# Product brief: six-axis collaborative robot arm

**Who needs it**
- Small machine shops that buy from our catalogue. One operator tends two lathes, and most of the day goes on loading and unloading.
- They have no room for a fence and no robot programmer.

**What it is**
- A six-axis collaborative arm with a built-in camera and a bought two-finger gripper.

**Goals**
- Payload 12 kg at the tool face, gripper included, over the whole reach.
- Reach 1300 mm, from the shoulder to the last axis.
- 100°/s or more at base and shoulder, 150°/s at the other axes.
- Travel at least ±240° at the base and ±140° elsewhere.
- Repeats a position within ±0.2 mm.
- At most 40 kg with gripper, so that two people can mount it.
- Finds parts by sight, with its own light.

**Safety**
- ISO 10218-1, with contact limits to ISO/TS 15066.
- Stays up when power fails. A fitter can free each joint without power.

**Surroundings and interfaces**
- Coolant mist and swarf: IP54.
- Our control box, up to 2.5 m away: 48 V, 300 W typical, 1500 W at most, EtherCAT and USB.
- Tool face to ISO 9409-1-50-4-M6.
- Pedestal: four M10 threads on a 170 mm circle, two 6 mm dowels on a 176 mm circle.
- The gripper brings its own cable.

**Business**
- 1,000 arms a year.
- Works cost €9,000; catalogue price about €25,000.
- We are a robot builder with a machining and assembly shop. No single tool may cost more than €40,000. Fitters are scarce, so most of the work must suit one person at a bench.
- A failed joint is exchanged at the customer's site with hand tools.

---

## What 12 kg at 1300 mm asks of each axis

With the arm held out level and the tool face at its farthest, 1.349 m out, the payload alone puts 12 × 9.81 × 1.349 = 159 Nm on the shoulder. The links add an estimated 144 Nm. At the elbow the total is an estimated 134 Nm. J4 sees the tool face at most 155 mm from its axis: 12 × 9.81 × 0.155 = 18 Nm of payload.

| Axis | Worst static load | Joint, average / peak | Motor needed / given |
|---|---|---|---|
| J1, J2 | 303 Nm (J2) | 281 / 375 Nm | 3.23 / 3.25 Nm |
| J3 | 134 Nm | 140 / 195 Nm | 1.93 / 2 Nm |
| J4 to J6 | 18 Nm, payload only | 39 / 54 Nm | 0.54 / 0.55 Nm |

Motor torque is the average joint torque over the reduction and 72% efficiency: 281 / (121 × 0.72) = 3.23 Nm. A 100:1 gear in J1 and J2 would ask 3.9 Nm, so they get 120:1.

## Choices that set the layout

| Choice | Option | At the brief's limits | Result |
|---|---|---|---|
| Joint sizes | One size | Large gears and motors in the wrist add 10.7 kg at about 1.23 m: 129 Nm more on J2, past its peak | Out |
| | Three sizes | Two large, one medium, three small | Chosen |
| Reducer | Planetary, 3 arcmin backlash | 1.1 mm of play at 1300 mm | Out |
| | Strain wave | No tooth backlash, hollow middle | Chosen |
| Brake | At the joint's output | Must hold 303 Nm | Out |
| | At the motor | 303 / 121 = 2.5 Nm | Chosen |
| Housing | Milled from solid | A 10.7 kg block for walls of 4.5 mm | Out |
| | Pressure die cast | A sand core does not survive the injection | Out |
| | Gravity die cast round a sand core | Hollow and side port in one piece | Chosen |

Each joint is a complete module that one fitter builds at a bench. Its output face lies on its axis and its port points sideways. Upper arm (636.1 mm), forearm (557.9 mm) and last wrist step (106 mm) add up to 1300.0 mm.

## A joint with a hole through it

The barrels are 153, 122 and 89 mm across. Gear, bearing plate, motor, brake, encoders and boards follow one another round a hollow shaft. The stator enters from the gear's end, so the shaft's fixed bearing sits in a separate plate. The flexspline is fixed and the circular spline turns, with a crossed roller bearing as the joint's main bearing.

Inside the motor shaft a cable tube turns with the output. Its bore is 30, 22 or 14 mm. It also carries the output encoder's ring, so the controller sees the joint itself as well as the motor.

## Stopping without breaking the gear

A spring lifts a pin into a four-toothed ratchet when current fails. If the ratchet were fixed to the shaft, the pin would have to stop the large rotor, which alone carries ½ × 2.7×10⁻⁴ × 253² = 8.6 J at full speed. The ratchet therefore rides between two friction discs, and the pin stops only its 0.3 J. A nut sets the slip at 3.3 Nm on the large joints: 3.3 × 121 = 400 Nm at the joint, above the 303 Nm load. With the gear's friction, braking reaches an estimated 555 Nm, under the gear's momentary limit of 892 Nm.

The shaft may turn almost 90° before a tooth meets the pin. At J2 that is 0.74°, or up to 17 mm at full reach. J3 adds up to 11 mm and J4 2 mm, before any slip.

## Screws behind a 5.7 mm gap

Between a large output flange and its housing there is 5.7 mm, and the M6 screws are 20 mm long. They cannot be put in from behind. So the screws go into the bare port first, the flange passes over their heads through keyholes, and it turns 9° against a key. An open spanner then tightens them through the seam. This also lets a joint be exchanged on site.

Rubber bands cover the seams. At turning seams the band's lip presses an acetal ring against the flange, so no rubber rubs. Caps and ports have O-rings.

## Links

The upper arm is a 108 × 4 mm tube with cast ends, the forearm an 85 × 3 mm tube with turned ends. Bonded and pinned spigots join them. One long casting would need a tool and core for 488 mm; tube is bought by length. Where the upper tube is bored out, 555 Nm gives 555,000 / 29,100 = 19 MPa, and about three times that, 57 MPa, beside the pin holes. 6061-T6 endures some 95 MPa, so stiffness sets its size. The elbow bends and changes diameter, so it is cast.

## Hand and eye

The end module carries the camera beside the tool flange, its view parallel to the gripper's axis. The lens looks through its own glass in a black hood; the lamps shine through a separate window, so their light does not scatter into the picture. A 4 mm dowel clocks the tool flange.

## Leads through six turning joints

1500 W at 48 V is 31 A. Two 14 AWG pairs, each fused at 20 A, feed J1 and J2; one pair goes on to J3 and 16 AWG serves the wrist. J3, the wrist and the I/O board could draw 10.3 + 3 × 3.6 + 1 = 22.1 A through that one pair, past its 20 A fuse, and 23.3 A once J3 has the 11.5 A its speed asks, past its plug's 23 A. The controller must therefore slow moves to keep them within 18 A together. The leads lie in bows in the cable tubes: the large ones hold 10 mm of slack, and the whole twist takes 4.6 mm.

The camera's link is 3.2 m from the box and 3 m up the arm. Together that exceeds the 5 m of high-speed USB, so a hub board in the base divides it.

## Materials and processes at 1,000 arms a year

| Pieces | Material | Process and what it asks |
|---|---|---|
| Housings, base, elbow, end module, upper arm ends | A356 | Gravity die cast; stock on machined faces |
| Output and tool flanges | 7075-T6 | Turned, drilled, anodised; keyholes milled in the output flanges |
| Bearing plates, forearm ends | 6061-T6 | Turned |
| Arm tubes | 6061-T6 | Drawn tube; ends bored for the bond |
| Motor shafts | C45 | Turned, seal track hardened, journals ground |
| Ratchets, clutch nuts | C45 | Laser cut; ratchets hardened, nuts threaded |
| Pin guide | Sintered steel | Pressed and reamed |
| Caps, camera cover | PC-ABS | Injection moulded; draft |
| Seam bands | NBR | Compression moulded |
| Base cover, brackets | 5052, DC01 | Laser cut; brake bracket bent |

Gears, motors, bearings, encoder rings, solenoids, camera and gripper are bought.

## Building and repair

1. Stator into housing; then shaft with bearing plate and rotor, gear, output flange.
2. From the other end: pin, clutch, solenoid, encoders, boards.
3. Join the modules and bonded links from the base outward.
4. Plug the leads, then fit bands and caps.

The camera lead has couplers at J1 to J3 but is one length through the wrist, so exchanging a wrist joint means drawing that lead.

## Against the brief

- **Payload:** missed for a lasting level hold. J2 carries up to 303 Nm, 8% over its average limit and under its peak, so the controller must limit each cycle's mean torque. A lasting hold needs a stronger gear and motor in J2, or the buyer's leave, not yet asked. J3 holds 12 kg at the tool face with only an estimated 4% to spare, to be tested; J4 to J6 have more in hand. A 10.6 kg part in the fingertips can lie 392 mm from J4: 41 Nm before the gripper's own weight, over the 39 Nm average limit, so the manual has a load chart for parts held beyond the tool face. It keeps J3 to J6 within their average limits. With arm and wrist stretched out level the fingertips are 950 mm from J3; the arm's own weight takes 50 Nm there and the gripper's an estimated 11, which leaves (140 − 61) / (9.81 × 0.95) = 8.5 kg. The chart also keeps parts within the RG6 gripper's rating, 6 kg by friction and 10 kg where the fingertips hold the part by its shape; a heavier part needs a stronger gripper, whose own weight comes off the 12 kg.
- **Reach:** met, 1300 mm.
- **Speed:** missed under full torque at J1 to J3 as drawn. At full average torque, supply limits of 14 A on J1 and J2 and 10.3 A on J3 allow only about 90 and 135°/s. The drives must be set to 16.8 A on J1 and J2 (14 × 100 / 90 × 303 / 281, for J2's worst load) and 11.5 A on J3 (10.3 × 150 / 135), which would allow 100 and 150°/s; to be tested. For 150°/s a wrist joint needs 39 × 2.62 / (0.72 × 48) = 3.0 A of its 3.6 A, before motor losses. The gearing allows 120 and 180°/s at lighter load. J1 and J2 alone could then draw 33.6 A, so the controller must slow any move that would take the whole arm past the box's 31 A.
- **Travel:** met by the bare arm, ±270° at J1 and at least ±163° elsewhere; with the gripper's cable outside, to be tested. J2's last 17° can meet the cable gland.
- **Repeatability, contact limits and ISO 10218-1:** to be tested. Force is estimated from motor current; torque sensors are left out for cost. At 100°/s the outstretched tool face moves at 2.4 m/s, where ISO/TS 15066's contact model allows roughly 0.4 m/s against the chest, so a speed limit near people must be worked out and set.
- **Mass:** an estimated 36.1 kg summed over the pieces, over the 34.2 kg budgeted but under the 40 kg allowed; to be weighed.
- **Power failure:** holding torque met by calculation; worn or oily discs must still hold J2's 2.5 Nm, to be tested. The drop of some 30 mm in all stays open: ratchets with more teeth would shorten it, and the buyer must say how much is allowed. A knob frees each brake, but only with the cap off; release under load is to be tested. With J2 freed, the level arm bears down with 303 / 1.349 = 225 N at the tool face, so the manual calls for a sling, or two people besides the fitter, to hold it up before the knob is pressed.
- **IP54 and 300 W typical draw:** to be tested. So is the coolant's effect on the PC and PC-ABS parts, which it may crack. The 1500 W feed, EtherCAT, USB and the box's distance are met.
- **Tool face, pedestal, camera, light, gripper:** met. Recognition of parts is to be tested.
- **Bench work and joint exchange with hand tools:** met in layout; exchange to be tried on the wrist.
- **Cost and tool limit:** not costed; pieces and dies must be priced before release. Shared modules, gravity dies, tube links and current sensing serve them.
- **Still open:** at 134 Nm, J3's gear has (87 / 134)³ = 27% of its catalogue life, and J2's at 281 Nm (178 / 281)³ = 25%; the hours must be worked out for the buyer's cycle. The gripper's cable runs outside under four straps and can snag; its loops need a guard or a closer run.

design.py (build123d, millimetres) builds the pieces and their assembly, and ends with product, the parts list, where each made piece names the folder of its shop programs. Its other words: bodies: what moves as one, the first standing still; joins: how the copies of a body hold; joints: a tree, each at 0 in the pose drawn; stops: copies that meet at the end of a range; loops: pins that close a linkage; couples: gears, screws, belts and cables; followers: pushed along until they touch; springs: their two ends; cables: drawn only; order: each copy with the way it comes from, and how far; show: about six seconds of the product at work; stands: false if it is held, hung or bolted down; mounted: what a wall, door or bench holds; part_of: the larger machine; yearly: how many are made in a year; spec: the ratings, loads, sizes and flows of such a product; drives: what moves each axis; tools: tool points with their payload. Part 1 of 4:

FILE: design.py
from collections import defaultdict
from dataclasses import dataclass
from functools import cache
from math import atan2, copysign, cos, degrees, hypot, pi, radians, sin, sqrt, tan

from build123d import *


# ---------------------------------------------------------------- axes
SHOULDER_HEIGHT, UPPER_ARM, FOREARM, WRIST_OFFSET, TOOL_FACE = 165.2, 636.1, 557.9, 156.3, 113.15
POSE = (-94, 33.5, -115.5, 23, 101.5, -101.5)  # J1 to J6, from the upright arm
TRAVEL = (270, 180, 166, 180, 180, 270)  # each way from upright
SPEED = (120, 120, 180, 180, 180, 180)

# ---------------------------------------------------------------- standards and fits
PITCH = {2: 0.4, 3: 0.5, 4: 0.7, 5: 0.8, 6: 1, 8: 1, 10: 1.5, 12: 0.75, 20: 1.5, 23: 0.75, 33: 0.75, 43: 0.75}  # M8, M12 and over are fine threads
CLEARANCE = {2: 2.4, 3: 3.4, 4: 4.5, 5: 5.5, 6: 6.6, 10: 11}
CAP_HEAD = {2: (3.8, 1.5), 3: (5.5, 2.5), 4: (7, 3), 5: (8.5, 4), 6: (10, 5), 10: (16, 8)}  # ISO 4762: head, key
HEX_HEAD = {3: (5.5, 2), 5: (8, 3.5), 6: (10, 4)}  # ISO 4017: across flats, height
WASHER = {3: (7, 0.5), 5: (10, 1), 6: (12, 1.6)}  # ISO 10644, captive: diameter, thickness
NARROW_WASHER = {3: (6, 0.5), 5: (9, 1), 6: (11, 1.6)}  # ISO 10673 S, captive: it passes wherever the head's corners do
TWIST, ENTRY_PLAY = 9, 0.4  # a flange goes on over its screws' heads and is turned home by so many degrees
HEAD_SINK, SEAT_PLAY = 0.3, 0.3  # each washer then sinks into a seat, so that the flange cannot turn back
KEY_PLAY, KEY_END_PLAY = 0.02, 0.4  # in the flange's slot: across, along
PILOT_LENGTH, PILOT_DEPTH = 4, 4.5
PORT_CORD, PORT_CHAMFER = 1, 1.35  # an O-ring round each pilot, squeezed 17% in the port's chamfer
PILOT_PLAY, PORT_PLAY, BEARING_FIT, BAND_GRIP = 0.02, 0.06, 0.006, 0.3  # a side
GEAR_PLAY = 0.01  # a side, H6/h5: the seats that keep the wave generator within 0.02 of the gear's axis
LEAD_IN, EDGE_BREAK, BOND_LINE, STOCK = 0.5, 0.3, 0.03, 1.5
DRILL_POINT = 140


@dataclass(frozen=True)
class Size:
    """One size of joint module. Z is its axis, toward the cap; X points out of the side port."""

    name: str
    # outside
    radius: float
    belly: float  # where the barrel is widest
    cap_r: float
    cap_edge: float
    top: float
    skirt: float
    face: float
    port: float
    flange_r: float
    band_wall: float
    slide_ring: float  # its width, between flange and band
    blend: tuple  # length of the blend into the port: at its crown, at its flank
    seam_low: tuple  # heights of the rim's edges: at the back, the middle, the port
    seam_high: tuple
    link_band: tuple  # length and far radius of the band at a link's end
    post_r: float
    post_angles: tuple
    board_turn: float  # from a cap's post to the boards' post beside it
    # flanges
    flange_t: float
    bolt: tuple  # diameter, length, count
    bolt_r: float
    key: tuple  # DIN 6885 A, lying along the radius on the bolt circle: width, length
    pilot_r: float
    wall: float
    # strain-wave gear
    gear: str
    ratio: int
    torque: tuple  # lasting and peak: the lesser of what gear and motor give
    gear_r: float
    spline_r: float
    pitch_r: float
    outer_r: float
    inner_r: float
    gear_screw: tuple  # diameter, outer length, inner length
    ring: float
    brim: float
    plate: float
    seat: float
    gear_grams: tuple  # outer ring, circular spline, flexspline, wave generator
    # motor and shaft
    journal_r: float
    shaft_bore_r: float
    bearing: str
    bearing_r: float
    preload_washer: tuple  # width, strip, waves, free height
    circlip: tuple  # DIN 471: groove diameter, thickness
    tube_r: float
    stator_r: float
    rotor_r: float
    stator: tuple  # from, to
    motor: str
    motor_grams: tuple
    # brake and boards
    deck: float
    wave_washer: tuple  # strip, waves, free height
    brake_angle: float
    code_rings: tuple  # the motor's and the output's: sensor, pole pairs
    post_length: float
    notch_r: float  # where the boards' notch for the leads begins
    power_plug: tuple  # kind, poles
    motor_poles: int


LARGE = Size(
    name="Large", radius=76.5, belly=-15, cap_r=73, cap_edge=10, top=99, skirt=-79, face=-99, port=82, flange_r=74, band_wall=1.5, slide_ring=3,
    blend=(4.5, 26), seam_low=(19, 60, 82), seam_high=(43, 68, 86), link_band=(19, 70.6), post_r=64, post_angles=(45, 135, 225, 315), board_turn=-7,
    flange_t=11, bolt=(6, 20, 10), bolt_r=64, key=(4, 8), pilot_r=56.5, wall=4.5,
    gear="SHG-32-120", ratio=120, torque=(281, 375), gear_r=71, spline_r=55, pitch_r=41, outer_r=66, inner_r=50, gear_screw=(5, 50, 16),
    ring=-77, brim=-49, plate=-45.5, seat=-38.5, gear_grams=(1150, 1200, 190, 400),
    journal_r=22.5, shaft_bore_r=18, bearing="6809", bearing_r=29, preload_washer=(3.7, 0.6, 5, 2.3), circlip=(39.5, 1.75), tube_r=17, stator_r=57.5, rotor_r=34, stator=(-37, 2),
    motor="115 x 39, 48 V, 3.25 Nm 15 A, peak 20 A", motor_grams=(1050, 330),
    deck=8, wave_washer=(0.6, 4, 3.7), brake_angle=180, code_rings=(("iC-MU150", 64), ("iC-MU", 64)), post_length=80, notch_r=53.5, power_plug=("MF", 4), motor_poles=6)
MEDIUM = Size(
    name="Medium", radius=61, belly=-18, cap_r=58, cap_edge=9, top=78, skirt=-62, face=-81, port=66, flange_r=58, band_wall=1.5, slide_ring=3,
    blend=(3, 20), seam_low=(1, 36, 63), seam_high=(20, 46, 67), link_band=(19, 57.5), post_r=50, post_angles=(45, 135, 225, 315), board_turn=-9,
    flange_t=11, bolt=(5, 20, 8), bolt_r=50.5, key=(4, 8), pilot_r=44, wall=4,
    gear="SHG-25-100", ratio=100, torque=(140, 195), gear_r=55, spline_r=42.5, pitch_r=31.5, outer_r=51, inner_r=38.5, gear_screw=(4, 40, 16),
    ring=-61, brim=-38.5, plate=-35.5, seat=-30.5, gear_grams=(510, 520, 100, 180),
    journal_r=17.5, shaft_bore_r=14, bearing="6807", bearing_r=23.5, preload_washer=(3.2, 0.6, 4, 2.3), circlip=(30.3, 1.5), tube_r=13, stator_r=47, rotor_r=28, stator=(-30, -2),
    motor="94 x 28, 48 V, 2 Nm 14.5 A, peak 20 A", motor_grams=(570, 190),
    deck=3, wave_washer=(0.6, 3, 3.7), brake_angle=180, code_rings=(("iC-MU", 64), ("iC-MU200", 32)), post_length=65, notch_r=40, power_plug=("MF", 2), motor_poles=6)
SMALL = Size(
    name="Small", radius=44.5, belly=-20, cap_r=42.8, cap_edge=7, top=60, skirt=-45, face=-59, port=47, flange_r=42.5, band_wall=1.2, slide_ring=2,
    blend=(2, 15), seam_low=(-1, 27, 46.5), seam_high=(12, 33, 50), link_band=(16, 42.5), post_r=35, post_angles=(60, 180, 300), board_turn=13,
    flange_t=6, bolt=(3, 12, 8), bolt_r=37, key=(3, 6), pilot_r=32, wall=3.2,
    gear="SHF-17-100", ratio=100, torque=(39, 54), gear_r=40, spline_r=30, pitch_r=22, outer_r=37, inner_r=27, gear_screw=(3, 30, 12),
    ring=-46, brim=-30, plate=-27.5, seat=-23.5, gear_grams=(210, 210, 50, 60),
    journal_r=12.5, shaft_bore_r=9.5, bearing="6805", bearing_r=18.5, preload_washer=(2.7, 0.4, 3, 3.5), circlip=(21, 1.2), tube_r=9, stator_r=32, rotor_r=18, stator=(-23, -6),
    motor="64 x 17, 48 V, 0.55 Nm 4 A, peak 6 A", motor_grams=(170, 45),
    deck=-1, wave_washer=(0.4, 3, 3), brake_angle=120, code_rings=(("iC-MU200", 32), ("iC-MU150", 32)), post_length=55, notch_r=28, power_plug=("XT", 2), motor_poles=3)
SIZES = (LARGE, MEDIUM, SMALL)
JOINTS = (LARGE, LARGE, MEDIUM, SMALL, SMALL, SMALL)

# ---------------------------------------------------------------- caps
CAP_WALL, CAP_DISH, DISH_BEVEL, NOTCH_WIDTH, NOTCH_FLOOR = 2.2, 1.2, 4, 7.5, 2
RIM_WALL, RIM_TONGUE, SEAM_GAP = 4.1, 2, 0.1
LIP_ANGLES, LIP_SPAN, LIP_DEPTH, LIP_PLAY, LIP_CUTTER = (45, 125, 235, 315), 24, 1.6, 0.1, 16  # four lips centre the rim in the housing
SEAL_WASHER = 0.5  # thickness, of polyamide, under the screw of a plastic cover
FOAM = (1.5, 1)  # gaskets: free, squeezed
CAP_CORD, CORD_SQUEEZED, CORD_GROOVE = 1.5, 1.2, 1.9

# ---------------------------------------------------------------- turning seams
NOSE, BEAD = 3, (1.6, 0.5)  # the band's seat on the housing; the groove in it: width, depth
BAND_STRETCH, BAND_LIP, LIP_PRESS = 0.75, 1, 0.4  # a side; the lip: thickness, and how far the slide ring bends it back
SLIDE_PLAY, SLIDE_PROUD = 0.4, 0.8

# ---------------------------------------------------------------- inside a joint
BRIM_SCREWS, SPLINE_SCREWS = 12, 16
BEARING_WIDTH, PRELOAD_ROOM, PRELOAD_PLAY, SEAL_WIDTH, SEAL_HEIGHT, BAND_SEAT = 7, 1, 0.3, 4, 3.5, 2
SNAP_RING, SEAT_MOUTH, JOURNAL_CONE = (0.6, 2.3, 1.5), 3, 1.9  # under the fixed bearing: groove depth, width, thickness
FLAT_PLAY = 0.06  # a side, off the shaft's flats in the wave generator; under 0.01 degrees each way at the joint, within the output encoder's loop
RELIEF = (1, 0.3)  # for the grinding wheel, on each side of the shaft's collar: width, depth
CABLE_WAY, TUBE_WALL, TUBE_MOUTH, TUBE_FLAT = 20, 2, 0.7, 0.3
SHEET, BRAKE_BASE_T, BEND_R, BOARD_T = 1.5, 2, 1, 1.6
RATCHET_T, LINING_T, WAVE_ROOM, NUT_T, NUT_NOTCH = 2, 1, 2, 4, (3, 1.5)
RATCHET_Z, NUT_THREAD, SHAFT_TOP = 8.6, (-2, 5.2), 20  # above the deck
WAVE_Z, CIRCLIP_Z = RATCHET_Z - LINING_T - SHEET - WAVE_ROOM, RATCHET_Z + RATCHET_T + LINING_T + SHEET
BRAKE_LIFT, BRAKE_GAP = 3.5, 1  # the released pin lies 1 under the ratchet, the engaged one stands 0.5 over it
STOP_PIN, PIN_HEAD, PIN_BORE, PIN_PLAY, PIN_TOP = (8, 10), (7, 3), (5, 6), 0.04, RATCHET_Z - BRAKE_GAP  # diameter, length
PIN_VENT = 1.5  # through the pin's head: it lets air into the spring's pocket as the pin rises
PIN_X = -1.5  # the pin stands inside the solenoid's rod, so that the teeth reach its axis and still pass the rod
TOOTH_WIDTH, TOOTH_TIP, FLANK_R, FLANK_ANGLE = 8, 5, 5, 25  # the hollow flank meets the pin's head so many degrees inside its path
PIN_GUIDE, GUIDE_SPIGOT, GUIDE_SCREWS = (PIN_X - 6, 10, 26), (12, 3), ((3.5, 9.5), (3.5, -9.5))  # about the rod, X outward: from, to, width; diameter, depth
SPRING_WIRE, SPRING_OUTER, SPRING_COILS, SPRING_FREE = 0.3, 4.5, 8, 15  # 0.7 N engaged, 1.2 N released
SOLENOID, SOLENOID_Z, SOLENOID_SCREWS, PLUNGER, TAB_WIDTH = (15, 13, 20), 22, (27, 37), (6, 2), 10  # the plunger: core, rod
SPACERS, SET_SCREW_ANGLE, SET_SCREW_LENGTH = (22, 8), 250, 3
ENCODER_Z, ENCODER_GAP, TRACK_PITCH = SPACERS[0], 1.4, 3.6
POLE_WIDTH = {"iC-MU": 1.28, "iC-MU150": 1.5, "iC-MU200": 2}
DRIVE_Z = ENCODER_Z + BOARD_T + SPACERS[1]
GUIDE_T, GUIDE_LIP, GUIDE_BOSS, TIE = 2.4, 0.8, 5.5, (2.5, 0.8)  # the cable guide; its tie: width, thickness
GUIDE_BRIDGE, GUIDE_HORN, GUIDE_HOOK = (-4.7, -1.9, 6.4), (5, 10.7), (1.1, 1.6)  # from, to, height; width, height; overhang, thickness
SLACK_WAVES, SLACK_SWING = 4, 0.42  # the leads' bows in a cable tube: number, height in radii of its bore
PLUG_SPOTS = {"port power": (25, -16), "tube power": (-13, -25), "motor": (4, -23), "port data": (-25, 15), "tube data": (-25, -15),
              "brake": (9, 19), "encoder": (-1, 31)}  # on the small drive board; the others in proportion
PLUG_KINDS = {"MF": (5.7, 13, 26), "XT": (5, 5.2, 16), "VH": (3.96, 8.5, 16.5), "PH": (2, 4.5, 8)}  # pitch, depth, mated height
PLUG_HOLES, PEG_D, PLUG_PEGS = {"MF": 1.8, "XT": 1.8, "VH": 1.7}, 3, {2: (6.17, -3.18), 4: (8.02, -3.18)}  # a Mega-Fit header also has two pegs
HARNESS = {"plus": (2.2, "red rubber", -5), "minus": (2.2, "black rubber", -2.3), "second plus": (2.6, "red rubber", -7.7), "second minus": (2.6, "black rubber", 7.1),
           "data": (3, "green rubber", 0.6), "camera": (3.5, "blue rubber", 3.95)}  # diameter, jacket, lane
TRUNK_LEAD = 2.6  # power leads are 14 AWG as far as J3 and 16 AWG beyond
POLE = {"plus": 0, "second plus": 1, "second minus": -2, "minus": -1}  # a lead's pole in its plug
COUPLER = (35, 11, 8)  # a mated micro-USB plug and socket
BEND_RATIO, RISER_INSET = 3.1, 12  # a lead's bend in diameters; where the leads rise behind a port's face

# ---------------------------------------------------------------- base
BASE_HEIGHT = SHOULDER_HEIGHT + LARGE.face
FOOT_R, FOOT_T, FOOT_BOLT_R, FOOT_PIN_R, FOOT_WASHER = 101.5, 14, 85, 88, 2
BASE_CONE = ((97, FOOT_T), (85, 40), (74.5, BASE_HEIGHT))
BOLT_POCKET, GLAND_Y, GLAND_Z, BASE_CABLE = 21.4, 96, 35, 13
BASE_COVER_R, BASE_RECESS, BASE_SCREW_R, BASE_GASKET_R = 75, 4, 70.5, 68
REPEATER_X = -38
REPEATER_SCREWS = ((REPEATER_X - 10, 18), (REPEATER_X + 10, 18), (REPEATER_X, -18))
EARTH_LEDGE, EARTH_R, EARTH_ANGLE = (63.2, 51.5), 59, 72

# ---------------------------------------------------------------- links
UPPER_LINK = UPPER_ARM - LARGE.port - MEDIUM.port
FLARE_SKIN = ((68, 27), (63, 46), (59.5, 67), (56.7, 92), (55.5, 122))
SOCKET_SKIN = ((56.4, 65), (55.5, 125))
UPPER_TUBE, FOREARM_TUBE = (108, 4), (85, 3)  # diameter, wall
UPPER_TUBE_LENGTH = UPPER_LINK - FLARE_SKIN[-1][1] - SOCKET_SKIN[-1][1]
SPIGOT_LENGTH, SEAT_LENGTH, SPIGOT_GAP, TUBE_SEAT, LINK_PIN = 30, 31, 0.05, 0.5, (5, 10)  # the tube's ends are bored 0.5 a side
POTTED_HOLE = 5.4  # round a link pin, in the tube
FOREARM_SEAM = (1, 0.2)  # a round groove: radius, depth
ELBOW_RISE = 66
ELBOW_REACH = (LARGE.port - LARGE.face) + MEDIUM.face - (WRIST_OFFSET - SMALL.port + SMALL.face)
ELBOW_ROWS = ((0, 8, 124), (15, 7.7, 123.5), (30, 7.4, 119), (45, 7.2, 111), (60, 7.1, 102), (75, 7.1, 95.5), (90, 7.2, 92.2))  # angle round the bend, near and far side
ELBOW_WALL = 5
FORE_LINK, FOREARM_COLLAR = FOREARM - ELBOW_RISE - SMALL.port, 27
FOREARM_TUBE_LENGTH = FORE_LINK - 2 * FOREARM_COLLAR

# ---------------------------------------------------------------- end module, in J6's frame with the camera toward +X
END_R, END_WALL, END_WEB, RING_Z, SPLIT_Z = 43, 3.5, -70.5, -96, -100
TOOL_RIM_Z, TOOL_PILOT_R, TOOL_SCREW_R, RING_GROOVE = -107, 31, 35.5, (39.3, 45.7)
TOOL_BOSS, TOOL_CIRCLE, TOOL_RECESS = 63, 50, 31.5  # ISO 9409-1-50-4-M6
CAMERA_ROWS = ((SPLIT_Z, 46, 104, 74), (-88, 46, 104, 74), (-76, 46, 103, 73), (-66, 47, 99, 69), (-58, 49, 92, 59), (-53, 54, 85, 44), (-51, 61, 78, 26))  # z, x from, x to, width
COVER_ROWS = (CAMERA_ROWS[0], (-134, 46.7, 103, 70), (-167.5, 47.5, 101.5, 64))
COVER_WALL, COVER_FLOOR, STRAP_X, STRAP_WIDTH, LENS_X, WINDOW_R = 2, 3.6, 75, 22, 79, 15
NOSE_Z, NOSE_ROUND = COVER_ROWS[-1][0], 3
COVER_FILLET, CHANNEL_FILLET = 1.2, 0.4  # inside, along the screw channels; on their floors, round the sealing washers
PANE, HOOD_R, HOOD_TOP, LENS_GLASS = (0.3, 2.3), 9, 12.1, (16, 1.1)  # from the nose; the glass: diameter, thickness
COVER_SCREWS = ((53, 0), (57, 24), (57, -24))
BRACKET_SCREWS = ((70, 28), (87, 26.5), (87, -26.5), (70, -28))
EXTENDER_SCREWS = ((LENS_X - 10, 18), (LENS_X + 10, 18), (LENS_X, -18))
CAMERA_SCREWS = ((LENS_X - 10, -10), (LENS_X + 10, 10))
LIGHT_SCREWS = tuple((LENS_X + x, y) for x in (-9, 9) for y in (-20, 20))
BRACKET_T, STANDOFF_D, LIGHT_Z, IO_SPACER, IO_SCREW_R = 2, 4.2, -158.5, 8, 24
IO_R, IO_WAY, IO_NOTCH_R, FLANGE_DOWEL = 29, (0, 2, 5.5), 27, (4, 8)
SOCKET_Z, SOCKET_ANGLES, BUTTON_ANGLE, PAD_RISE = -75.5, (-90, -135), 90, 0.3
RING_CORD_R, RING_CORD_SQUEEZED, COVER_LIP, COLLAR_D, EXTENDER_RISE = 41.25, 0.8, 0.9, 5.2, 8

# ---------------------------------------------------------------- gripper, from the tool flange
CHANGER_R, CHANGER_T, GRIPPER_T, FINGER = 35.5, 16, 42, 80
INNER_PIVOT, OUTER_PIVOT, FINGER_TURN = (12, 152), (28, 134), 70
GRIPPER_COVER, GRIPPER_SEAM, TILT_Z = 5, 0.5, 62
GRIPPER_SCREWS = ((-19, 50), (19, 50), (-11, 124), (11, 124), (0, 161))


# ================================================================ helpers
def polar(r, angle):
    return r * cos(radians(angle)), r * sin(radians(angle))


def circle_points(r, count, start=None):
    """Points on a bolt circle; the first lies half a pitch from X unless a start is given."""
    return [polar(r, (180 / count if start is None else start) + 360 * k / count) for k in range(count)]


def level(z, up=1):
    return Plane((0, 0, z), x_dir=(1, 0, 0), z_dir=(0, 0, up))


def turned(profile, mode=Mode.ADD, plane=Plane.XY):
    """Revolves a closed (radius, height) profile about the plane's normal."""
    outline = Wire.make_polygon([plane.from_local_coords((r, 0, z)) for r, z in profile])
    return revolve(Face(outline), Axis(plane.origin, plane.z_dir), mode=mode)


def annulus(r0, r1, z0, z1, mode=Mode.ADD, plane=Plane.XY):
    return turned([(r0, z0), (r1, z0), (r1, z1), (r0, z1)], mode, plane)


def break_edge(r, z, size=EDGE_BREAK):
    """Chamfers the round edge at that radius and height."""
    turned([(r - size, z), (r, z - size), (r + size, z), (r, z + size)], Mode.SUBTRACT)


@dataclass(frozen=True)
class Holes:
    """A pattern of holes, drilled into the plane against its normal."""

    plane: Plane
    points: list
    d: float
    depth: float
    kind: str = "drill"  # or tap, ream, counterbore

    @property
    def core(self):
        """Diameter and full depth of the drill."""
        if self.kind == "tap":
            return self.d - PITCH[self.d], self.depth + 1.5 * PITCH[self.d] + 0.05
        return (self.d - 0.2, self.depth + 0.6) if self.kind == "ream" else (self.d, self.depth)


def drill(*patterns):
    for holes in (holes for holes in patterns if holes.points):
        d, depth = holes.core
        point = 0 if holes.kind == "counterbore" else d / 2 / tan(radians(DRILL_POINT / 2))
        step = [(d / 2, -holes.depth), (d / 2, -depth)] if d < holes.d else []
        tool = turned([(0, 0.3), (holes.d / 2, 0.3), (holes.d / 2, -holes.depth), *step, (0, -depth - point)], Mode.PRIVATE)
        add([holes.plane.location * Pos(x, y) * tool for x, y in holes.points], mode=Mode.SUBTRACT)


def key_depth(s):
    return s.key[0] / 2 + 0.1


def key_slot(s, plane):
    width, length = s.key
    with BuildSketch(plane) as slot:
        with Locations((s.bolt_r, 0)):
            SlotOverall(length + KEY_END_PLAY, width)
    extrude(slot.sketch, -key_depth(s), mode=Mode.SUBTRACT)


def key_radii(s):
    """Where the centres of the key's round ends run in a flange."""
    width, length = s.key
    return [s.bolt_r + side * (length + KEY_END_PLAY - width - KEY_PLAY) / 2 for side in (-1, 1)]


def cut_curved_slots(s, width, z, t):
    """From each screw's place to its keyhole's wide end."""
    count = s.bolt[2]
    with BuildSketch(level(z)) as slots:
        for k in range(count):
            with BuildLine(mode=Mode.PRIVATE):
                path = CenterArc((0, 0), s.bolt_r, 360 * (k + 0.5) / count, TWIST)
            SlotArc(path, width)
    extrude(slots.sketch, t, dir=(0, 0, 1), mode=Mode.SUBTRACT)


def cut_bayonet(s, z, t):
    """In a flange whose face is at z: the keyholes' curved slots, and the key's, whose end clocks the flange."""
    inner, outer = key_radii(s)
    cut_curved_slots(s, CLEARANCE[s.bolt[0]], z, t)
    with BuildSketch(level(z)) as pocket:
        with BuildLine():
            near, far = CenterArc((0, 0), inner, 0, TWIST), CenterArc((0, 0), outer, 0, TWIST)
            for end in (0, 1):
                Line(near @ end, far @ end)
        make_face()
        offset(amount=(s.key[0] + KEY_PLAY) / 2)
    extrude(pocket.sketch, key_depth(s), dir=(0, 0, 1), mode=Mode.SUBTRACT)


def port_holes(s, plane):
    d, length, count = s.bolt
    return Holes(plane, circle_points(s.bolt_r, count), d, length - s.flange_t + 1.5 * PITCH[d], "tap")


def cut_port(s, plane):
    """The face that takes a flange: pilot bore, key slot and a ring of threads."""
    turned([(0, 0), (s.pilot_r + PORT_CHAMFER, 0), (s.pilot_r, -PORT_CHAMFER), (s.pilot_r, -PILOT_DEPTH), (0, -PILOT_DEPTH)], Mode.SUBTRACT, plane)
    key_slot(s, plane)
    drill(port_holes(s, plane))


PORT_CORD_SEAT = (PORT_CHAMFER + PORT_PLAY) * (1 - sqrt(0.5))  # from the cord's middle to pilot, face and chamfer


def make_port_seal(s):
    return make_o_ring(s.pilot_r - PORT_PLAY + PORT_CORD_SEAT, PORT_CORD)


def pilot_profile(s, z):
    """The spigot under a flange whose face is at z."""
    r = s.pilot_r - PORT_PLAY
    return [(r - LEAD_IN, z - PILOT_LENGTH), (r, z - PILOT_LENGTH + LEAD_IN), (r, z)]


# ================================================================ joint housings and caps
def skin_r(s, z):
    """Radius of the barrel: slightly bellied, and a cone from just under the cap's rim."""
    if z < s.belly:
        return s.radius - (s.radius - s.flange_r - 1.3) * ((z - s.belly) / (s.skirt - s.belly)) ** 2
    knee = s.seam_low[0] - 6 - s.belly
    fall = lambda rise: rise ** 2 if rise < knee else knee * (2 * rise - knee)
    return s.radius - (s.radius - s.cap_r) * fall(z - s.belly) / fall(s.top - s.cap_edge - s.belly)


@cache
def barrel(s):
    low, knee = s.skirt - NOSE - STOCK, s.seam_low[0] - 6
    with BuildPart() as body:
        with BuildSketch(Plane.XZ.rotated((0, 0, 180))):
            with BuildLine():
                side = Spline([(skin_r(s, z), z) for z in (low + (knee - low) * k / 10 for k in range(11))])
                Polyline(side @ 1, (skin_r(s, s.top), s.top), (0, s.top), (0, low), side @ 0)
            make_face()
        revolve(axis=Axis.Z)
    return body.part


def cone(s, inset, z0):
    """The barrel's upper part, so far inside its skin."""
    return [(0, z0), (skin_r(s, z0) - inset, z0), (skin_r(s, s.top) - inset, s.top), (0, s.top)]


def seam_z(s, seam, x):
    back, middle, front = seam
    t = x / s.radius
    return middle + t * (front - back) / 2 + t * t * ((front + back) / 2 - middle)


@cache
def below(s, seam, shift=0):
    """All that lies under one of the rim's sweeping edges."""
    back, middle, front = (z + shift for z in seam)
    far, edge = 3 * s.radius, s.radius + 0.5
    back, front = seam_z(s, seam, -edge) + shift, seam_z(s, seam, edge) + shift
    with BuildPart() as room:
        with BuildSketch(Plane.XZ):
            with BuildLine():
                Bezier((-edge, back), (0, 2 * middle - (back + front) / 2), (edge, front))
                Polyline((edge, front), (far, front), (far, -far), (-far, -far), (-far, back), (-edge, back))
            make_face()
        extrude(amount=far, both=True)
    return room.part


def port_plane(s):
    return Plane((s.port, 0, 0), x_dir=(0, 0, -1), z_dir=(1, 0, 0))


@cache
def port_neck(s):
    """The side port, lofted from its round face into the barrel."""
    crown, flank = s.blend
    rails = []
    for angle in range(-90, 270, 10):
        y, z = polar(s.flange_r, angle)
        side = cos(radians(angle))
        corner = Vector(sqrt(skin_r(s, z) ** 2 - y * y), y, z)
        run = crown + (flank - crown) * side ** 2
        foot_z = z + 0.62 * sin(radians(angle)) * (run + 0.6 * crown)
        foot_angle = degrees(atan2(y, corner.X)) + 10 * side ** 3
        rails.append((Vector(s.port, y, z), corner, Vector(*polar(skin_r(s, foot_z) - 0.35, foot_angle), foot_z)))
    spacing = list(range(len(rails) + 1))
    loop = lambda points: Wire([Edge.make_spline(points, periodic=True, parameters=spacing)])
    blend = [loop([a * (1 - t) ** 2 + b * 2 * t * (1 - t) + c * t * t for a, b, c in rails]) for t in (0, 0.25, 0.5, 0.75, 1)]
    mouth = loop([a + Vector(STOCK, 0, 0) for a, _, _ in rails])
    root = loop([Vector(0, a.Y / 2, a.Z / 2) for a, _, _ in rails])
    skins = [Shell.make_loft([mouth, blend[0]], True), Shell.make_loft(blend), Shell.make_loft([blend[-1], root], True)]
    return Solid(Shell([Face(mouth), *(face for skin in skins for face in skin.faces()), Face(root)])).fix()


def web_r(s):
    return s.journal_r + 4.5


def housing_bores(s):
    """The turned inside from the gear's end to the deck: gear seat, stator seat and web."""
    nose, stator = s.skirt - NOSE, s.stator_r + BOND_LINE
    return [(s.gear_r + LEAD_IN, nose), (s.gear_r, nose + LEAD_IN), (s.gear_r, s.seat), (stator + LEAD_IN, s.seat), (stator, s.seat + LEAD_IN),
            (stator, s.stator[1]), (web_r(s), s.stator[1]), (web_r(s), s.deck)]


def deck_r(s):
    return s.post_r + 3.7


@cache
def housing_room(s):
    """What the sand core leaves hollow, with stock on the bores and the deck."""
    mouth, web = s.skirt - NOSE - 2 * STOCK, web_r(s) - STOCK
    with BuildPart() as room:
        annulus(0, s.pilot_r - STOCK, 5 - s.port, 2 * STOCK, plane=port_plane(s))
        annulus(0, min(s.radius - 1, s.port - PILOT_DEPTH - 0.5), s.face, s.deck, Mode.SUBTRACT)
        turned(cone(s, s.wall, s.deck))
        annulus(0, deck_r(s), s.deck - 1, s.deck + STOCK, Mode.SUBTRACT)
        turned([(0, mouth), (s.gear_r - STOCK, mouth), (s.gear_r - STOCK, s.seat - STOCK), (s.stator_r - STOCK, s.seat - STOCK),
                (s.stator_r - STOCK, s.stator[1] - STOCK), (web, s.stator[1] - STOCK), (web, s.deck + 5), (0, s.deck + 5)])
        with BuildSketch(level(-s.tube_r)):  # way for the cables, from the port up to the boards
            with Locations((s.stator_r - 3, 0)):
                RectangleRounded(s.port - s.stator_r + 5, CABLE_WAY, 4, align=(Align.MIN, Align.CENTER))
        extrude(amount=s.tube_r + s.deck + 5)
    return room.part


def post_points(s, turn=0):
    return [polar(s.post_r, angle + turn) for angle in s.post_angles]


def board_points(s):
    return post_points(s, s.board_turn)


def rod_r(s):
    return s.journal_r + 13


def brake_plane(s):
    """On the deck under the solenoid's rod, X outward."""
    return Plane((*polar(rod_r(s), s.brake_angle), s.deck), x_dir=(*polar(1, s.brake_angle), 0), z_dir=(0, 0, 1))


def guide_seat(s):
    return Holes(brake_plane(s), [(PIN_X, 0)], *GUIDE_SPIGOT, "counterbore")


def housing_holes(s):
    """Threads for the gear's screws, the posts and the brake."""
    d, length, _ = s.gear_screw
    return (Holes(level(s.seat, -1), circle_points(s.outer_r, BRIM_SCREWS), d, s.ring + length - s.seat + 1.5 * PITCH[d], "tap"),
            Holes(level(s.deck), post_points(s) + board_points(s), 3, 6.8, "tap"), Holes(brake_plane(s), GUIDE_SCREWS, 3, s.deck - s.stator[1] + 1.5, "tap"))


def lip_seat(s, angle):
    """The milled seat of one of the rim's lips: centre, radius and floor."""
    x, r = cord_circle(s)
    lowest = min(seam_z(s, s.seam_low, x + polar(r, angle + side * LIP_SPAN / 2)[0]) for side in (1, -1))
    return x, r - CORD_GROOVE / 2 + LIP_PLAY, round(lowest - LIP_DEPTH - 1)


def make_housing(s):
    nose = s.skirt - NOSE
    with BuildPart() as housing:
        add(barrel(s))
        add(port_neck(s))
        add(below(s, s.seam_low), mode=Mode.INTERSECT)
        add(housing_room(s), mode=Mode.SUBTRACT)
        seat = s.flange_r - s.band_wall
        turned([(0, s.face), (s.port, s.face), (s.port, s.skirt), (seat, s.skirt), (seat, nose), *housing_bores(s),
                (deck_r(s) + 0.5, s.deck), (deck_r(s) + 0.5, s.deck + 2 * STOCK), (0, s.deck + 2 * STOCK)], Mode.SUBTRACT)
        annulus(seat - BEAD[1], seat, s.skirt - BEAD[0], s.skirt, Mode.SUBTRACT)
        annulus(0, s.radius + 5, 0, 2 * STOCK, Mode.SUBTRACT, port_plane(s))
        cut_port(s, port_plane(s))
        for angle in LIP_ANGLES:
            x, r, floor = lip_seat(s, angle)
            with BuildSketch(level(floor)):
                with BuildLine(mode=Mode.PRIVATE):
                    path = CenterArc((x, 0), r - LIP_CUTTER / 2, angle - LIP_SPAN / 2, LIP_SPAN)
                SlotArc(path, LIP_CUTTER)
            extrude(amount=s.top - floor, mode=Mode.SUBTRACT)
        drill(guide_seat(s), *housing_holes(s))
    return housing.part


def post_top(s):
    """The cap's posts stand on the turned deck in one length, clear of the boards."""
    return s.deck + s.post_length


@cache
def cap_body(s, inset=0):
    """The cap as a solid with its dished top and screw notches, or the same so far inside."""
    shoulder, top, flat, dish = s.top - s.cap_edge, s.top - inset, s.cap_r - s.cap_edge, s.post_r - 5
    floor = post_top(s) + NOTCH_FLOOR * (1 - inset / CAP_WALL)
    with BuildPart() as body:
        with BuildSketch(Plane.XZ):
            with BuildLine():
                side = Line([(skin_r(s, z) - inset, z) for z in (s.seam_low[0] - 5, shoulder)])
                edge = RadiusArc(side @ 1, (flat, top), -(s.cap_edge * 1.15 - inset))
                Polyline(edge @ 1, (dish, top), (dish - DISH_BEVEL, top - CAP_DISH), (0, top - CAP_DISH), (0, (side @ 0).Y), side @ 0)
            make_face()
        revolve(axis=Axis.Z)
        for angle in s.post_angles:
            with BuildSketch(level(floor)):
                SlotCenterPoint(polar(s.post_r + 10, angle), polar(s.post_r, angle), NOTCH_WIDTH + 1.6 * inset)
            extrude(amount=s.top - floor + 1, taper=-3, mode=Mode.SUBTRACT)
    return body.part


def cap_holes(s):
    return Holes(level(post_top(s) + NOTCH_FLOOR), post_points(s), CLEARANCE[3], NOTCH_FLOOR + 0.3, "counterbore")


def make_cap(s):
    with BuildPart() as cap:
        add(cap_body(s))
        add(cap_body(s, CAP_WALL), mode=Mode.SUBTRACT)
        add(below(s, s.seam_high), mode=Mode.SUBTRACT)
        drill(cap_holes(s))
    return cap.part


def cord_circle(s):
    """Centre and radius of the cap's O-ring, seen along the axis."""
    back, middle, front = (skin_r(s, z) - RIM_WALL / 2 for z in s.seam_low)
    return (front - back) / 2, (back + 2 * middle + front) / 4


def seam_slope(s, x):
    return seam_z(s, s.seam_low, x + 0.5) - seam_z(s, s.seam_low, x - 0.5)


def groove_floor(s):
    """The floor of the O-ring's groove lies equally far from the sloping seam all round."""
    return tuple(z + CORD_SQUEEZED * hypot(1, seam_slope(s, side * s.radius)) for side, z in zip((-1, 0, 1), s.seam_low))


def make_cap_rim(s):
    """The cap's sealing rim: its tongue is bonded into the cap, its underside holds the O-ring, its lips reach into the housing."""
    (x, r), low = cord_circle(s), s.seam_low[0] - 5
    with BuildPart() as groove:
        annulus(r - CORD_GROOVE / 2, r + CORD_GROOVE / 2, low, s.top, plane=Plane((x, 0, 0)))
        add(below(s, groove_floor(s)), mode=Mode.INTERSECT)
    with BuildPart() as rebate:
        turned(cone(s, -2, low))
        turned(cone(s, CAP_WALL + 0.1, low), Mode.SUBTRACT)
        add(below(s, s.seam_high), mode=Mode.SUBTRACT)
    with BuildPart() as seam:
        add(below(s, s.seam_low, SEAM_GAP))
        with BuildSketch(Plane((x, 0, low))):
            for angle in LIP_ANGLES:
                Polygon((0, 0), *[polar(2 * r, angle + side * LIP_SPAN / 2) for side in (-1, 1)], align=None)
            Circle(r, mode=Mode.INTERSECT)
            Circle(r - RIM_WALL, mode=Mode.SUBTRACT)
        extrude(amount=s.top - low, mode=Mode.SUBTRACT)
    with BuildPart() as rim:
        turned(cone(s, 0, low))
        turned(cone(s, RIM_WALL, low), Mode.SUBTRACT)
        add(below(s, s.seam_high, RIM_TONGUE), mode=Mode.INTERSECT)
        add(below(s, s.seam_low, -LIP_DEPTH), mode=Mode.SUBTRACT)
        add(seam.part, mode=Mode.SUBTRACT)
        add(rebate.part, mode=Mode.SUBTRACT)
        add(groove.part, mode=Mode.SUBTRACT)
    return rim.part


def make_cap_seal(s):
    centre, r = cord_circle(s)

    def at(angle):
        x, y = polar(r, angle)
        return Vector(centre + x, y, sum(seam_z(s, seam, centre + x) for seam in (s.seam_low, groove_floor(s))) / 2)

    def section(angle):
        return Wire.make_circle(CAP_CORD / 2, Plane(at(angle), x_dir=polar(1, angle), z_dir=at(angle + 1) - at(angle - 1)))

    quarters = [Shell.make_loft([section(start + step) for step in range(0, 91, 15)]) for start in range(0, 360, 90)]
    with BuildPart() as seal:
        add(Solid(Shell([face for quarter in quarters for face in quarter.faces()])).fix())
    return seal.part


def flange_back(s):
    return s.face + s.flange_t + HEAD_SINK


def slide_bore_r(s):
    return s.flange_r - s.band_wall + SLIDE_PLAY


def make_slide_ring(s):
    """Stands still with the band, whose lip presses it on the flange's anodised shoulder: a face seal in which no rubber rubs."""
    back = flange_back(s)
    with BuildPart() as ring:
        annulus(slide_bore_r(s), s.flange_r + SLIDE_PROUD, back - s.slide_ring, back)
    return ring.part


def joint_band_profiles(s):
    """The outside and the inside as moulded, each from the lip's tip up to the bead."""
    bore, tip, rim = s.flange_r - s.band_wall - BAND_STRETCH, slide_bore_r(s), s.flange_r + 0.5
    back, nose, bead = flange_back(s), s.skirt - NOSE, s.skirt - BEAD[0]
    return ([(tip + BAND_LIP, back - LIP_PRESS), (rim, back + 1), (rim, s.skirt)],
            [(tip, back - LIP_PRESS), (rim - BAND_LIP, back + 1.3), (rim - BAND_LIP, nose - 0.5), (bore, nose), (bore, bead), (bore - BEAD[1], bead), (bore - BEAD[1], s.skirt)])


def make_joint_band(s):
    """Stretched onto the housing, its bead in the groove. Of the 0.75 a side, scatter takes up to 0.35 and 30 K of warming up to 0.33."""
    outside, inside = joint_band_profiles(s)
    with BuildPart() as band:
        turned(outside + inside[::-1])
    return band.part


def link_r(s, z):
    """Outer radius of the band on a link's end, z from the flange's face."""
    length, far = s.link_band
    return s.flange_r + (far - s.flange_r) * z / length


def link_band_profile(s):
    length, seam = s.link_band[0], s.link_band[0] - 11
    return [(s.flange_r - s.band_wall, 0), (s.flange_r, 0), (link_r(s, seam - 0.5), seam - 0.5), (link_r(s, seam) - 0.2, seam),
            (link_r(s, seam + 0.5), seam + 0.5), (link_r(s, length), length), (link_r(s, length) - s.band_wall - BAND_GRIP, length)]


def make_link_band(s):
    with BuildPart() as band:
        turned(link_band_profile(s))
    return band.part


# ================================================================ base
GLAND_PLANE = Plane((0, GLAND_Y, GLAND_Z), x_dir=(1, 0, 0), z_dir=(0, cos(radians(3)), sin(radians(3))))
BASE_TOP = Plane((0, 0, BASE_HEIGHT), x_dir=(-1, 0, 0), z_dir=(0, 0, 1))
FOOT_HOLES = Holes(level(0, -1), circle_points(FOOT_BOLT_R, 4), CLEARANCE[10], FOOT_T + 2)
FOOT_SEATS = Holes(level(FOOT_T + STOCK), FOOT_HOLES.points, 20.5, STOCK, "counterbore")
FOOT_PINS = Holes(level(0, -1), circle_points(FOOT_PIN_R, 2, 0), 6, 8, "ream")
BASE_COVER_HOLES = Holes(level(BASE_RECESS, -1), circle_points(BASE_SCREW_R, 4, 20), 3, 6, "tap")
EARTH_HOLE = Holes(level(EARTH_LEDGE[1], -1), [polar(EARTH_R, -EARTH_ANGLE)], 4, 8.3, "tap")
REPEATER_SEATS = Holes(level(0, -1), REPEATER_SCREWS, STANDOFF_D, 2 * SHEET)  # in the base's cover
GLAND_HOLE = Holes(GLAND_PLANE, [(0, 0)], 20, 14, "tap")
GLAND_WAY = Holes(GLAND_PLANE, [(0, 0)], GLAND_HOLE.core[0], 37)


@cache
def base_casting():
    with BuildPart() as base:
        with BuildSketch(Plane.XZ):
            with BuildLine():
                cone = Spline(*BASE_CONE)
                Polyline(cone @ 1, (BASE_CONE[2][0] - 0.3, BASE_HEIGHT + STOCK), (LARGE.pilot_r - 2.5, BASE_HEIGHT + STOCK), (LARGE.pilot_r - STOCK, 51),
                         (63, 47), (66, -STOCK), (FOOT_R + STOCK + 0.6, -STOCK), (FOOT_R + STOCK, FOOT_T - 1 - STOCK), (FOOT_R - 1, FOOT_T), cone @ 0)
            make_face()
        revolve(axis=Axis.Z)
        with BuildSketch(GLAND_PLANE):  # boss for the cable gland
            with BuildLine():
                arch = ThreePointArc((-20, -10), (0, -25), (20, -10))
                Polyline(arch @ 1, (29, 24), (-29, 24), arch @ 0)
            make_face()
        extrude(amount=-25)
        for angle in (45, 135, 225, 315):
            with BuildSketch(level(FOOT_T + 1.2)):
                SlotCenterPoint(polar(FOOT_BOLT_R + 15, angle), polar(FOOT_BOLT_R, angle), BOLT_POCKET)
            with BuildSketch(level(BASE_HEIGHT + 2)):
                SlotCenterPoint(polar(FOOT_BOLT_R + 19, angle), polar(FOOT_BOLT_R + 4, angle), BOLT_POCKET + 9)
            loft(mode=Mode.SUBTRACT)
    return base.part


def make_base():
    with BuildPart() as base:
        add(base_casting())
        turned([(0, BASE_RECESS + FOAM[1]), (BASE_GASKET_R, BASE_RECESS + FOAM[1]), (BASE_GASKET_R, BASE_RECESS),
                (BASE_COVER_R + 0.3, BASE_RECESS), (BASE_COVER_R + 0.3, 0), (FOOT_R - 1, 0), (FOOT_R, 1),
                (FOOT_R, BASE_HEIGHT), (0, BASE_HEIGHT)], Mode.INTERSECT)
        annulus(0, EARTH_LEDGE[0], 0, EARTH_LEDGE[1], Mode.SUBTRACT)
        cut_port(LARGE, BASE_TOP)
        drill(FOOT_SEATS, FOOT_HOLES, FOOT_PINS, BASE_COVER_HOLES, EARTH_HOLE, GLAND_WAY, GLAND_HOLE)
    return base.part


def make_base_gasket():
    return make_ring(BASE_GASKET_R - 4, BASE_GASKET_R - 0.2, FOAM[0])


def make_base_cover():
    with BuildPart() as cover:
        with BuildSketch():
            Circle(BASE_COVER_R)
            with Locations(*BASE_COVER_HOLES.points):
                Circle(CLEARANCE[3] / 2, mode=Mode.SUBTRACT)
        extrude(amount=SHEET)
        drill(REPEATER_SEATS)
    return cover.part


# ================================================================ links
def neck_r(s):
    """The bottom of the groove in which a link's screw heads lie."""
    return s.bolt_r - 0.7 * HEX_HEAD[s.bolt[0]][0]


def link_flange_t(s):
    return s.flange_t - WASHER[s.bolt[0]][1] + HEAD_SINK


def link_end_profile(s):
    """Pilot, flange, spanner groove and band seat at the end of a link; the flange's face is at 0."""
    length = s.link_band[0]
    seat = lambda z: (link_r(s, z) - s.band_wall, z)
    return [*pilot_profile(s, 0), seat(0), seat(link_flange_t(s)), (neck_r(s), link_flange_t(s)), (neck_r(s), length - BAND_SEAT), seat(length - BAND_SEAT), seat(length)]


def seat_r(tube):
    return tube[0] / 2 - tube[1] + TUBE_SEAT


def spigot_profile(tube, z):
    """The end that is bonded into an arm tube."""
    r = seat_r(tube) - SPIGOT_GAP
    return [(r, z), (r, z + SPIGOT_LENGTH - 1), (r - 1, z + SPIGOT_LENGTH)]


def link_pin_holes(tube, *heights):
    """Two cross pins, pressed into each spigot alone, back up the bond."""
    return [Holes(Plane((0, side * tube[0] / 2, z), x_dir=(1, 0, 0), z_dir=(0, side, 0)), [(0, 0)], *LINK_PIN, "ream") for z in heights for side in (1, -1)]


def tube_pin_holes(tube, length):
    """They clear the pins by 0.2 all round, the most by which two jigs may differ; the bond's epoxy fills the gap."""
    return [Holes(hole.plane, hole.points, POTTED_HOLE, tube[1] + 2) for hole in link_pin_holes(tube, SPIGOT_LENGTH / 2, length - SPIGOT_LENGTH / 2)]


def cut_link_flange(s):
    """Keyholes whose wide ends, open to the rim, pass the screws' washers."""
    d, _, count = s.bolt
    with BuildSketch() as entries:
        with PolarLocations(s.bolt_r + 10, count, 180 / count + TWIST):
            SlotCenterToCenter(20, WASHER[d][0] + ENTRY_PLAY)
    extrude(entries.sketch, link_flange_t(s), mode=Mode.SUBTRACT)
    cut_bayonet(s, 0, link_flange_t(s))
    drill(Holes(level(link_flange_t(s)), circle_points(s.bolt_r, count), WASHER[d][0] + SEAT_PLAY, HEAD_SINK, "counterbore"))


@cache
def arm_end_outside(s, skin):
    """An end of the upper arm as cast."""
    length, r = s.link_band
    end, spigot = skin[-1][1], spigot_profile(UPPER_TUBE, 0)[0][0] + STOCK
    with BuildPart() as body:
        with BuildSketch(Plane.XZ):
            with BuildLine():
                side = Spline((r, length), *skin)
                Polyline(side @ 1, (skin[-1][0], end + 1), (spigot, end + 2), (spigot, end + SPIGOT_LENGTH + STOCK), (0, end + SPIGOT_LENGTH + STOCK),
                         (0, -PILOT_LENGTH - STOCK), (s.pilot_r + STOCK, -PILOT_LENGTH - STOCK), (s.pilot_r + 2, -2.5), (s.flange_r, -STOCK), (s.flange_r, 0), side @ 0)
            make_face()
        revolve(axis=Axis.Z)
    return body.part

def arm_end_room(s, skin):
    bore, end, spigot = neck_r(s) - 7, skin[-1][1], UPPER_TUBE[0] / 2 - UPPER_TUBE[1] - 4
    wall = [(r - 5, z) for r, z in skin[:-1] if z > 40]
    return [(0, -8), (bore, -8), (bore, 21), (wall[0][0] + 1, 32), *wall, (skin[-1][0] - 5, end - 12), (spigot, end - 5),
            (spigot, end + SPIGOT_LENGTH + 4), (0, end + SPIGOT_LENGTH + 4)]


def arm_end(s, skin):
    end = skin[-1][1]
    with BuildPart() as piece:
        add(arm_end_outside(s, skin))
        turned(arm_end_room(s, skin), Mode.SUBTRACT)
        turned([(0, -PILOT_LENGTH), *link_end_profile(s), (s.port, s.link_band[0]), (s.port, end), *spigot_profile(UPPER_TUBE, end), (0, end + SPIGOT_LENGTH)], Mode.INTERSECT)
        cut_link_flange(s)
        drill(*link_pin_holes(UPPER_TUBE, end + SPIGOT_LENGTH / 2))
    return piece.part


def make_upper_arm_flare():
    return arm_end(LARGE, FLARE_SKIN)


def make_upper_arm_socket():
    return arm_end(MEDIUM, SOCKET_SKIN)


def make_ring(r0, r1, length, edge=0):
    with BuildPart() as ring:
        annulus(r0, r1, 0, length)
        if edge:
            chamfer(ring.edges().filter_by(GeomType.CIRCLE), edge)
    return ring.part


def arm_tube(tube, length):
    with BuildPart() as piece:
        annulus(tube[0] / 2 - tube[1], tube[0] / 2, 0, length)
        for mouth, floor in ((0, SEAT_LENGTH), (length, length - SEAT_LENGTH)):
            turned([(0, mouth), *bearing_seat(seat_r(tube), mouth, floor), (0, floor)], Mode.SUBTRACT)
            break_edge(tube[0] / 2, mouth)
        drill(*tube_pin_holes(tube, length))
    return piece.part


def make_upper_arm_tube():
    return arm_tube(UPPER_TUBE, UPPER_TUBE_LENGTH)


FOREARM_GROOVE = (FOREARM_TUBE[0] / 2 - FOREARM_SEAM[1], FOREARM_TUBE_LENGTH / 2)  # its bottom: radius, height


def make_forearm_tube():
    r, z = FOREARM_GROOVE
    with BuildPart() as tube:
        add(arm_tube(FOREARM_TUBE, FOREARM_TUBE_LENGTH))
        with Locations((0, 0, z)):
            Torus(r + FOREARM_SEAM[0], FOREARM_SEAM[0], mode=Mode.SUBTRACT)
    return tube.part


FOREARM_END_BORE = [(36.5, FOREARM_COLLAR + SPIGOT_LENGTH), (36.5, 23), (29.5, 16), (29.5, -PILOT_LENGTH)]


def make_forearm_end():
    r = FOREARM_TUBE[0] / 2
    with BuildPart() as end:
        turned([*link_end_profile(SMALL), (r, SMALL.link_band[0]), (r, FOREARM_COLLAR - LEAD_IN), (r - LEAD_IN, FOREARM_COLLAR),
                *spigot_profile(FOREARM_TUBE, FOREARM_COLLAR), *FOREARM_END_BORE])
        cut_link_flange(SMALL)
        drill(*link_pin_holes(FOREARM_TUBE, FOREARM_COLLAR + SPIGOT_LENGTH / 2))
    return end.part


ELBOW_TOP = Plane((ELBOW_RISE, 0, -ELBOW_REACH), x_dir=(0, 0, -1), z_dir=(1, 0, 0))


@cache
def elbow_body(inset=0):
    """Circles fanned round the inner corner, from J3's flange (the XY plane) to the forearm's."""
    with BuildPart() as body:
        for angle, near, far in ELBOW_ROWS:
            out = Vector(-cos(radians(angle)), 0, -sin(radians(angle)))
            with BuildSketch(Plane(Vector(ELBOW_RISE, 0, 0) + out * (near + far) / 2, x_dir=-out, z_dir=out.cross(Vector(0, 1, 0)))):
                Circle((far - near) / 2 - inset)
        loft()
    return body.part


@cache
def elbow_room():
    with BuildPart() as room:
        add(elbow_body(ELBOW_WALL))
        for s, plane, rim in ((MEDIUM, Plane.XY, 15), (SMALL, ELBOW_TOP, 11)):
            split(bisect_by=plane.offset(-rim), keep=Keep.BOTTOM)
        for s, plane, rim in ((MEDIUM, Plane.XY, 15), (SMALL, ELBOW_TOP, 11)):
            annulus(0, s.pilot_r - 2, -rim - 1, 2 * STOCK, plane=plane)
    return room.part


def make_elbow():
    with BuildPart() as elbow:
        add(elbow_body())
        add(elbow_room(), mode=Mode.SUBTRACT)
        cut_port(MEDIUM, Plane.XY)
        cut_port(SMALL, ELBOW_TOP)
    return elbow.part


# ================================================================ end module and camera
def camera_outline(z, x0, x1, width, inset=0):
    """A full oval."""
    full = lambda v: copysign(abs(v) ** (2 / 3), v)
    turns = [radians(quarter + step) for quarter in range(0, 360, 90) for step in (0, 9, 25, 45, 65, 81)]
    points = [((x0 + x1) / 2 - ((x1 - x0) / 2 - inset) * full(cos(t)), (width / 2 - inset) * full(sin(t)), z) for t in turns]
    return Wire([Edge.make_spline(points, periodic=True, parameters=list(range(len(points) + 1)))])


@cache
def camera_head(inset=0):
    """The camera's domed head, or the same so far inside; it runs on past the split for stock."""
    rows = [(SPLIT_Z - STOCK - abs(inset), *CAMERA_ROWS[0][1:]), *CAMERA_ROWS[1:]]
    lean = (0, 0, 5, 22, 45, 65, 80)  # of the skin at each row
    with BuildPart() as head:
        loft([Face(camera_outline(z - inset * sin(radians(a)), *size, inset * cos(radians(a)))) for (z, *size), a in zip(rows, lean)])
        if inset > 0:  # below the dome the hollow runs straight, so that the wall is full where the gasket lies
            split(bisect_by=level(rows[1][0]))
            extrude(head.faces().sort_by(Axis.Z)[0], rows[1][0] - rows[0][0], dir=(0, 0, -1))
    return head.part


@cache
def end_module_outside():
    low = SPLIT_Z - STOCK
    with BuildPart() as strap:  # the raised band that carries the buttons
        with BuildSketch(Plane.XZ):
            SlotCenterPoint((STRAP_X - 1, -60), (STRAP_X - 1, SPLIT_Z + 1 + STRAP_WIDTH / 2), STRAP_WIDTH)
        extrude(amount=50, both=True)
        add(camera_head(-0.7), mode=Mode.INTERSECT)
    with BuildPart() as body:
        add(camera_head())
        add(strap.part)
        with BuildSketch(Plane.YZ.offset(30)):  # neck
            with BuildLine():
                crown = ThreePointArc((-19, -72), (0, -61), (19, -72))
                Polyline(crown @ 1, (21, low), (-21, low), crown @ 0)
            make_face()
        extrude(amount=28)
        annulus(0, END_R, low, SMALL.face + STOCK)
        for r, planes in ((7.4, button_planes()), (5.4, socket_planes())):  # flat seats for their seals
            for plane in planes:
                turned([(0, 0), (r, 0), (r + 1.9, -1.7), (0, -1.7)], plane=plane)
    return body.part


@cache
def end_module_room():
    low = SPLIT_Z - 2 * STOCK
    with BuildPart() as room:
        turned([(0, low), (END_R - END_WALL, low), (END_R - END_WALL, END_WEB), (28.5, END_WEB), (28, END_WEB - 1), (14, END_WEB - 1), (14, SMALL.face - 3),
                (SMALL.pilot_r - STOCK, SMALL.face - 3), (SMALL.pilot_r - STOCK, SMALL.face + 2 * STOCK), (0, SMALL.face + 2 * STOCK)])
        add(camera_head(END_WALL))
        with BuildSketch(level(low - 5)):  # lugs for the tool flange's screws and dowel
            for count, start in ((6, 30), (1, 180)):
                with PolarLocations(TOOL_SCREW_R + 1.5, count, start):
                    SlotCenterToCenter(4.5, 9)
        extrude(amount=24, mode=Mode.SUBTRACT)
        with BuildSketch(level(low - 5)):  # lugs for the camera's cover and bracket
            for x, y in COVER_SCREWS:
                SlotCenterPoint((x - 2, y * 1.08), (x, y), 8)
            for x, y in BRACKET_SCREWS:
                SlotCenterPoint((x, y * 1.15), (x, y), 8)
        extrude(amount=16, mode=Mode.SUBTRACT)
        with BuildSketch(Plane.YZ.offset(32)):  # cable way through the neck
            with Locations((0, -79)):
                RectangleRounded(26, 16, 5)
        extrude(amount=28)
    return room.part


def wall_plane(angle, z):
    return Plane((*polar(END_R + PAD_RISE, angle), z), x_dir=(0, 0, 1), z_dir=(*polar(1, angle), 0))


def socket_planes():
    return [wall_plane(angle, SOCKET_Z) for angle in SOCKET_ANGLES]


@cache
def button_planes():
    """Gripper on the end module's wall; point and vision on the camera's side; hand guiding on its crown."""
    planes = [wall_plane(BUTTON_ANGLE, SOCKET_Z - 2)]
    for start, way in (((STRAP_X, 0, -84), (0, -1, 0)), ((STRAP_X - 1, 0, -65), (0, -1, 0)), ((STRAP_X - 3, 0, -70), (0, 0, 1))):
        point, normal = max(camera_head(-0.7).find_intersection_points(Axis(start, way)), key=lambda hit: hit[0].dot(Vector(way)))
        planes.append(Plane(point + normal * PAD_RISE, z_dir=normal))
    return planes


TOOL_SCREWS = Holes(level(SPLIT_Z, -1), circle_points(TOOL_SCREW_R, 6), 3, 8, "tap")
MODULE_DOWEL, BACK_DOWEL = (Holes(level(SPLIT_Z, up), [(-TOOL_SCREW_R, 0)], FLANGE_DOWEL[0], FLANGE_DOWEL[1] / 2 + more, "ream") for up, more in ((-1, 0), (1, 0.3)))
CAMERA_THREADS = Holes(level(SPLIT_Z, -1), COVER_SCREWS + BRACKET_SCREWS, 3, 9.2, "tap")
IO_THREADS = Holes(level(END_WEB, -1), circle_points(IO_SCREW_R, 3), 3, 8.2, "tap")


def panel_holes():
    return [Holes(plane, [(0, 0)], 8, 7, "tap") for plane in socket_planes()] + [Holes(plane, [(0, 0)], 12, 8, "tap") for plane in button_planes()]


def make_end_module():
    with BuildPart() as module:
        add(end_module_outside())
        add(end_module_room(), mode=Mode.SUBTRACT)
        annulus(0, 120, SPLIT_Z - 5, SPLIT_Z, Mode.SUBTRACT)
        annulus(0, END_R + 1, SMALL.face, SMALL.face + 5, Mode.SUBTRACT)
        break_edge(END_R, SMALL.face)
        annulus(*RING_GROOVE, SPLIT_Z, RING_Z, Mode.SUBTRACT)
        turned([(0, SPLIT_Z), (TOOL_PILOT_R, SPLIT_Z), (TOOL_PILOT_R, SPLIT_Z + 2.5), (29.5, SPLIT_Z + 2.5), (29.5, END_WEB), (0, END_WEB)], Mode.SUBTRACT)
        cut_port(SMALL, level(SMALL.face))
        drill(TOOL_SCREWS, MODULE_DOWEL, CAMERA_THREADS, IO_THREADS, *panel_holes())
    return module.part


def ring_face(z, inward, bore, rim):
    """A face of the status ring with the groove for its O-ring, from the bore outward."""
    face, floor = z + 0.05 * inward, z + RING_CORD_SQUEEZED * inward
    return [(bore, face), (RING_CORD_R - 0.65, face), (RING_CORD_R - 0.6, floor), (RING_CORD_R + 0.6, floor), (RING_CORD_R + 0.65, face), (rim, face)]


STATUS_RING = [*ring_face(SPLIT_Z, 1, 39.5, END_R - 0.1), *ring_face(RING_Z, -1, 39.6, END_R)[::-1]]


def make_status_ring():
    with BuildPart() as ring:
        turned(STATUS_RING)
    return ring.part


TOOL_FRONT = [(TOOL_BOSS / 2 - LEAD_IN, -TOOL_FACE), (TOOL_BOSS / 2, LEAD_IN - TOOL_FACE), (TOOL_BOSS / 2, TOOL_RIM_Z), (END_R - 2.5, TOOL_RIM_Z), (END_R, TOOL_RIM_Z + 2.5), (END_R, SPLIT_Z)]
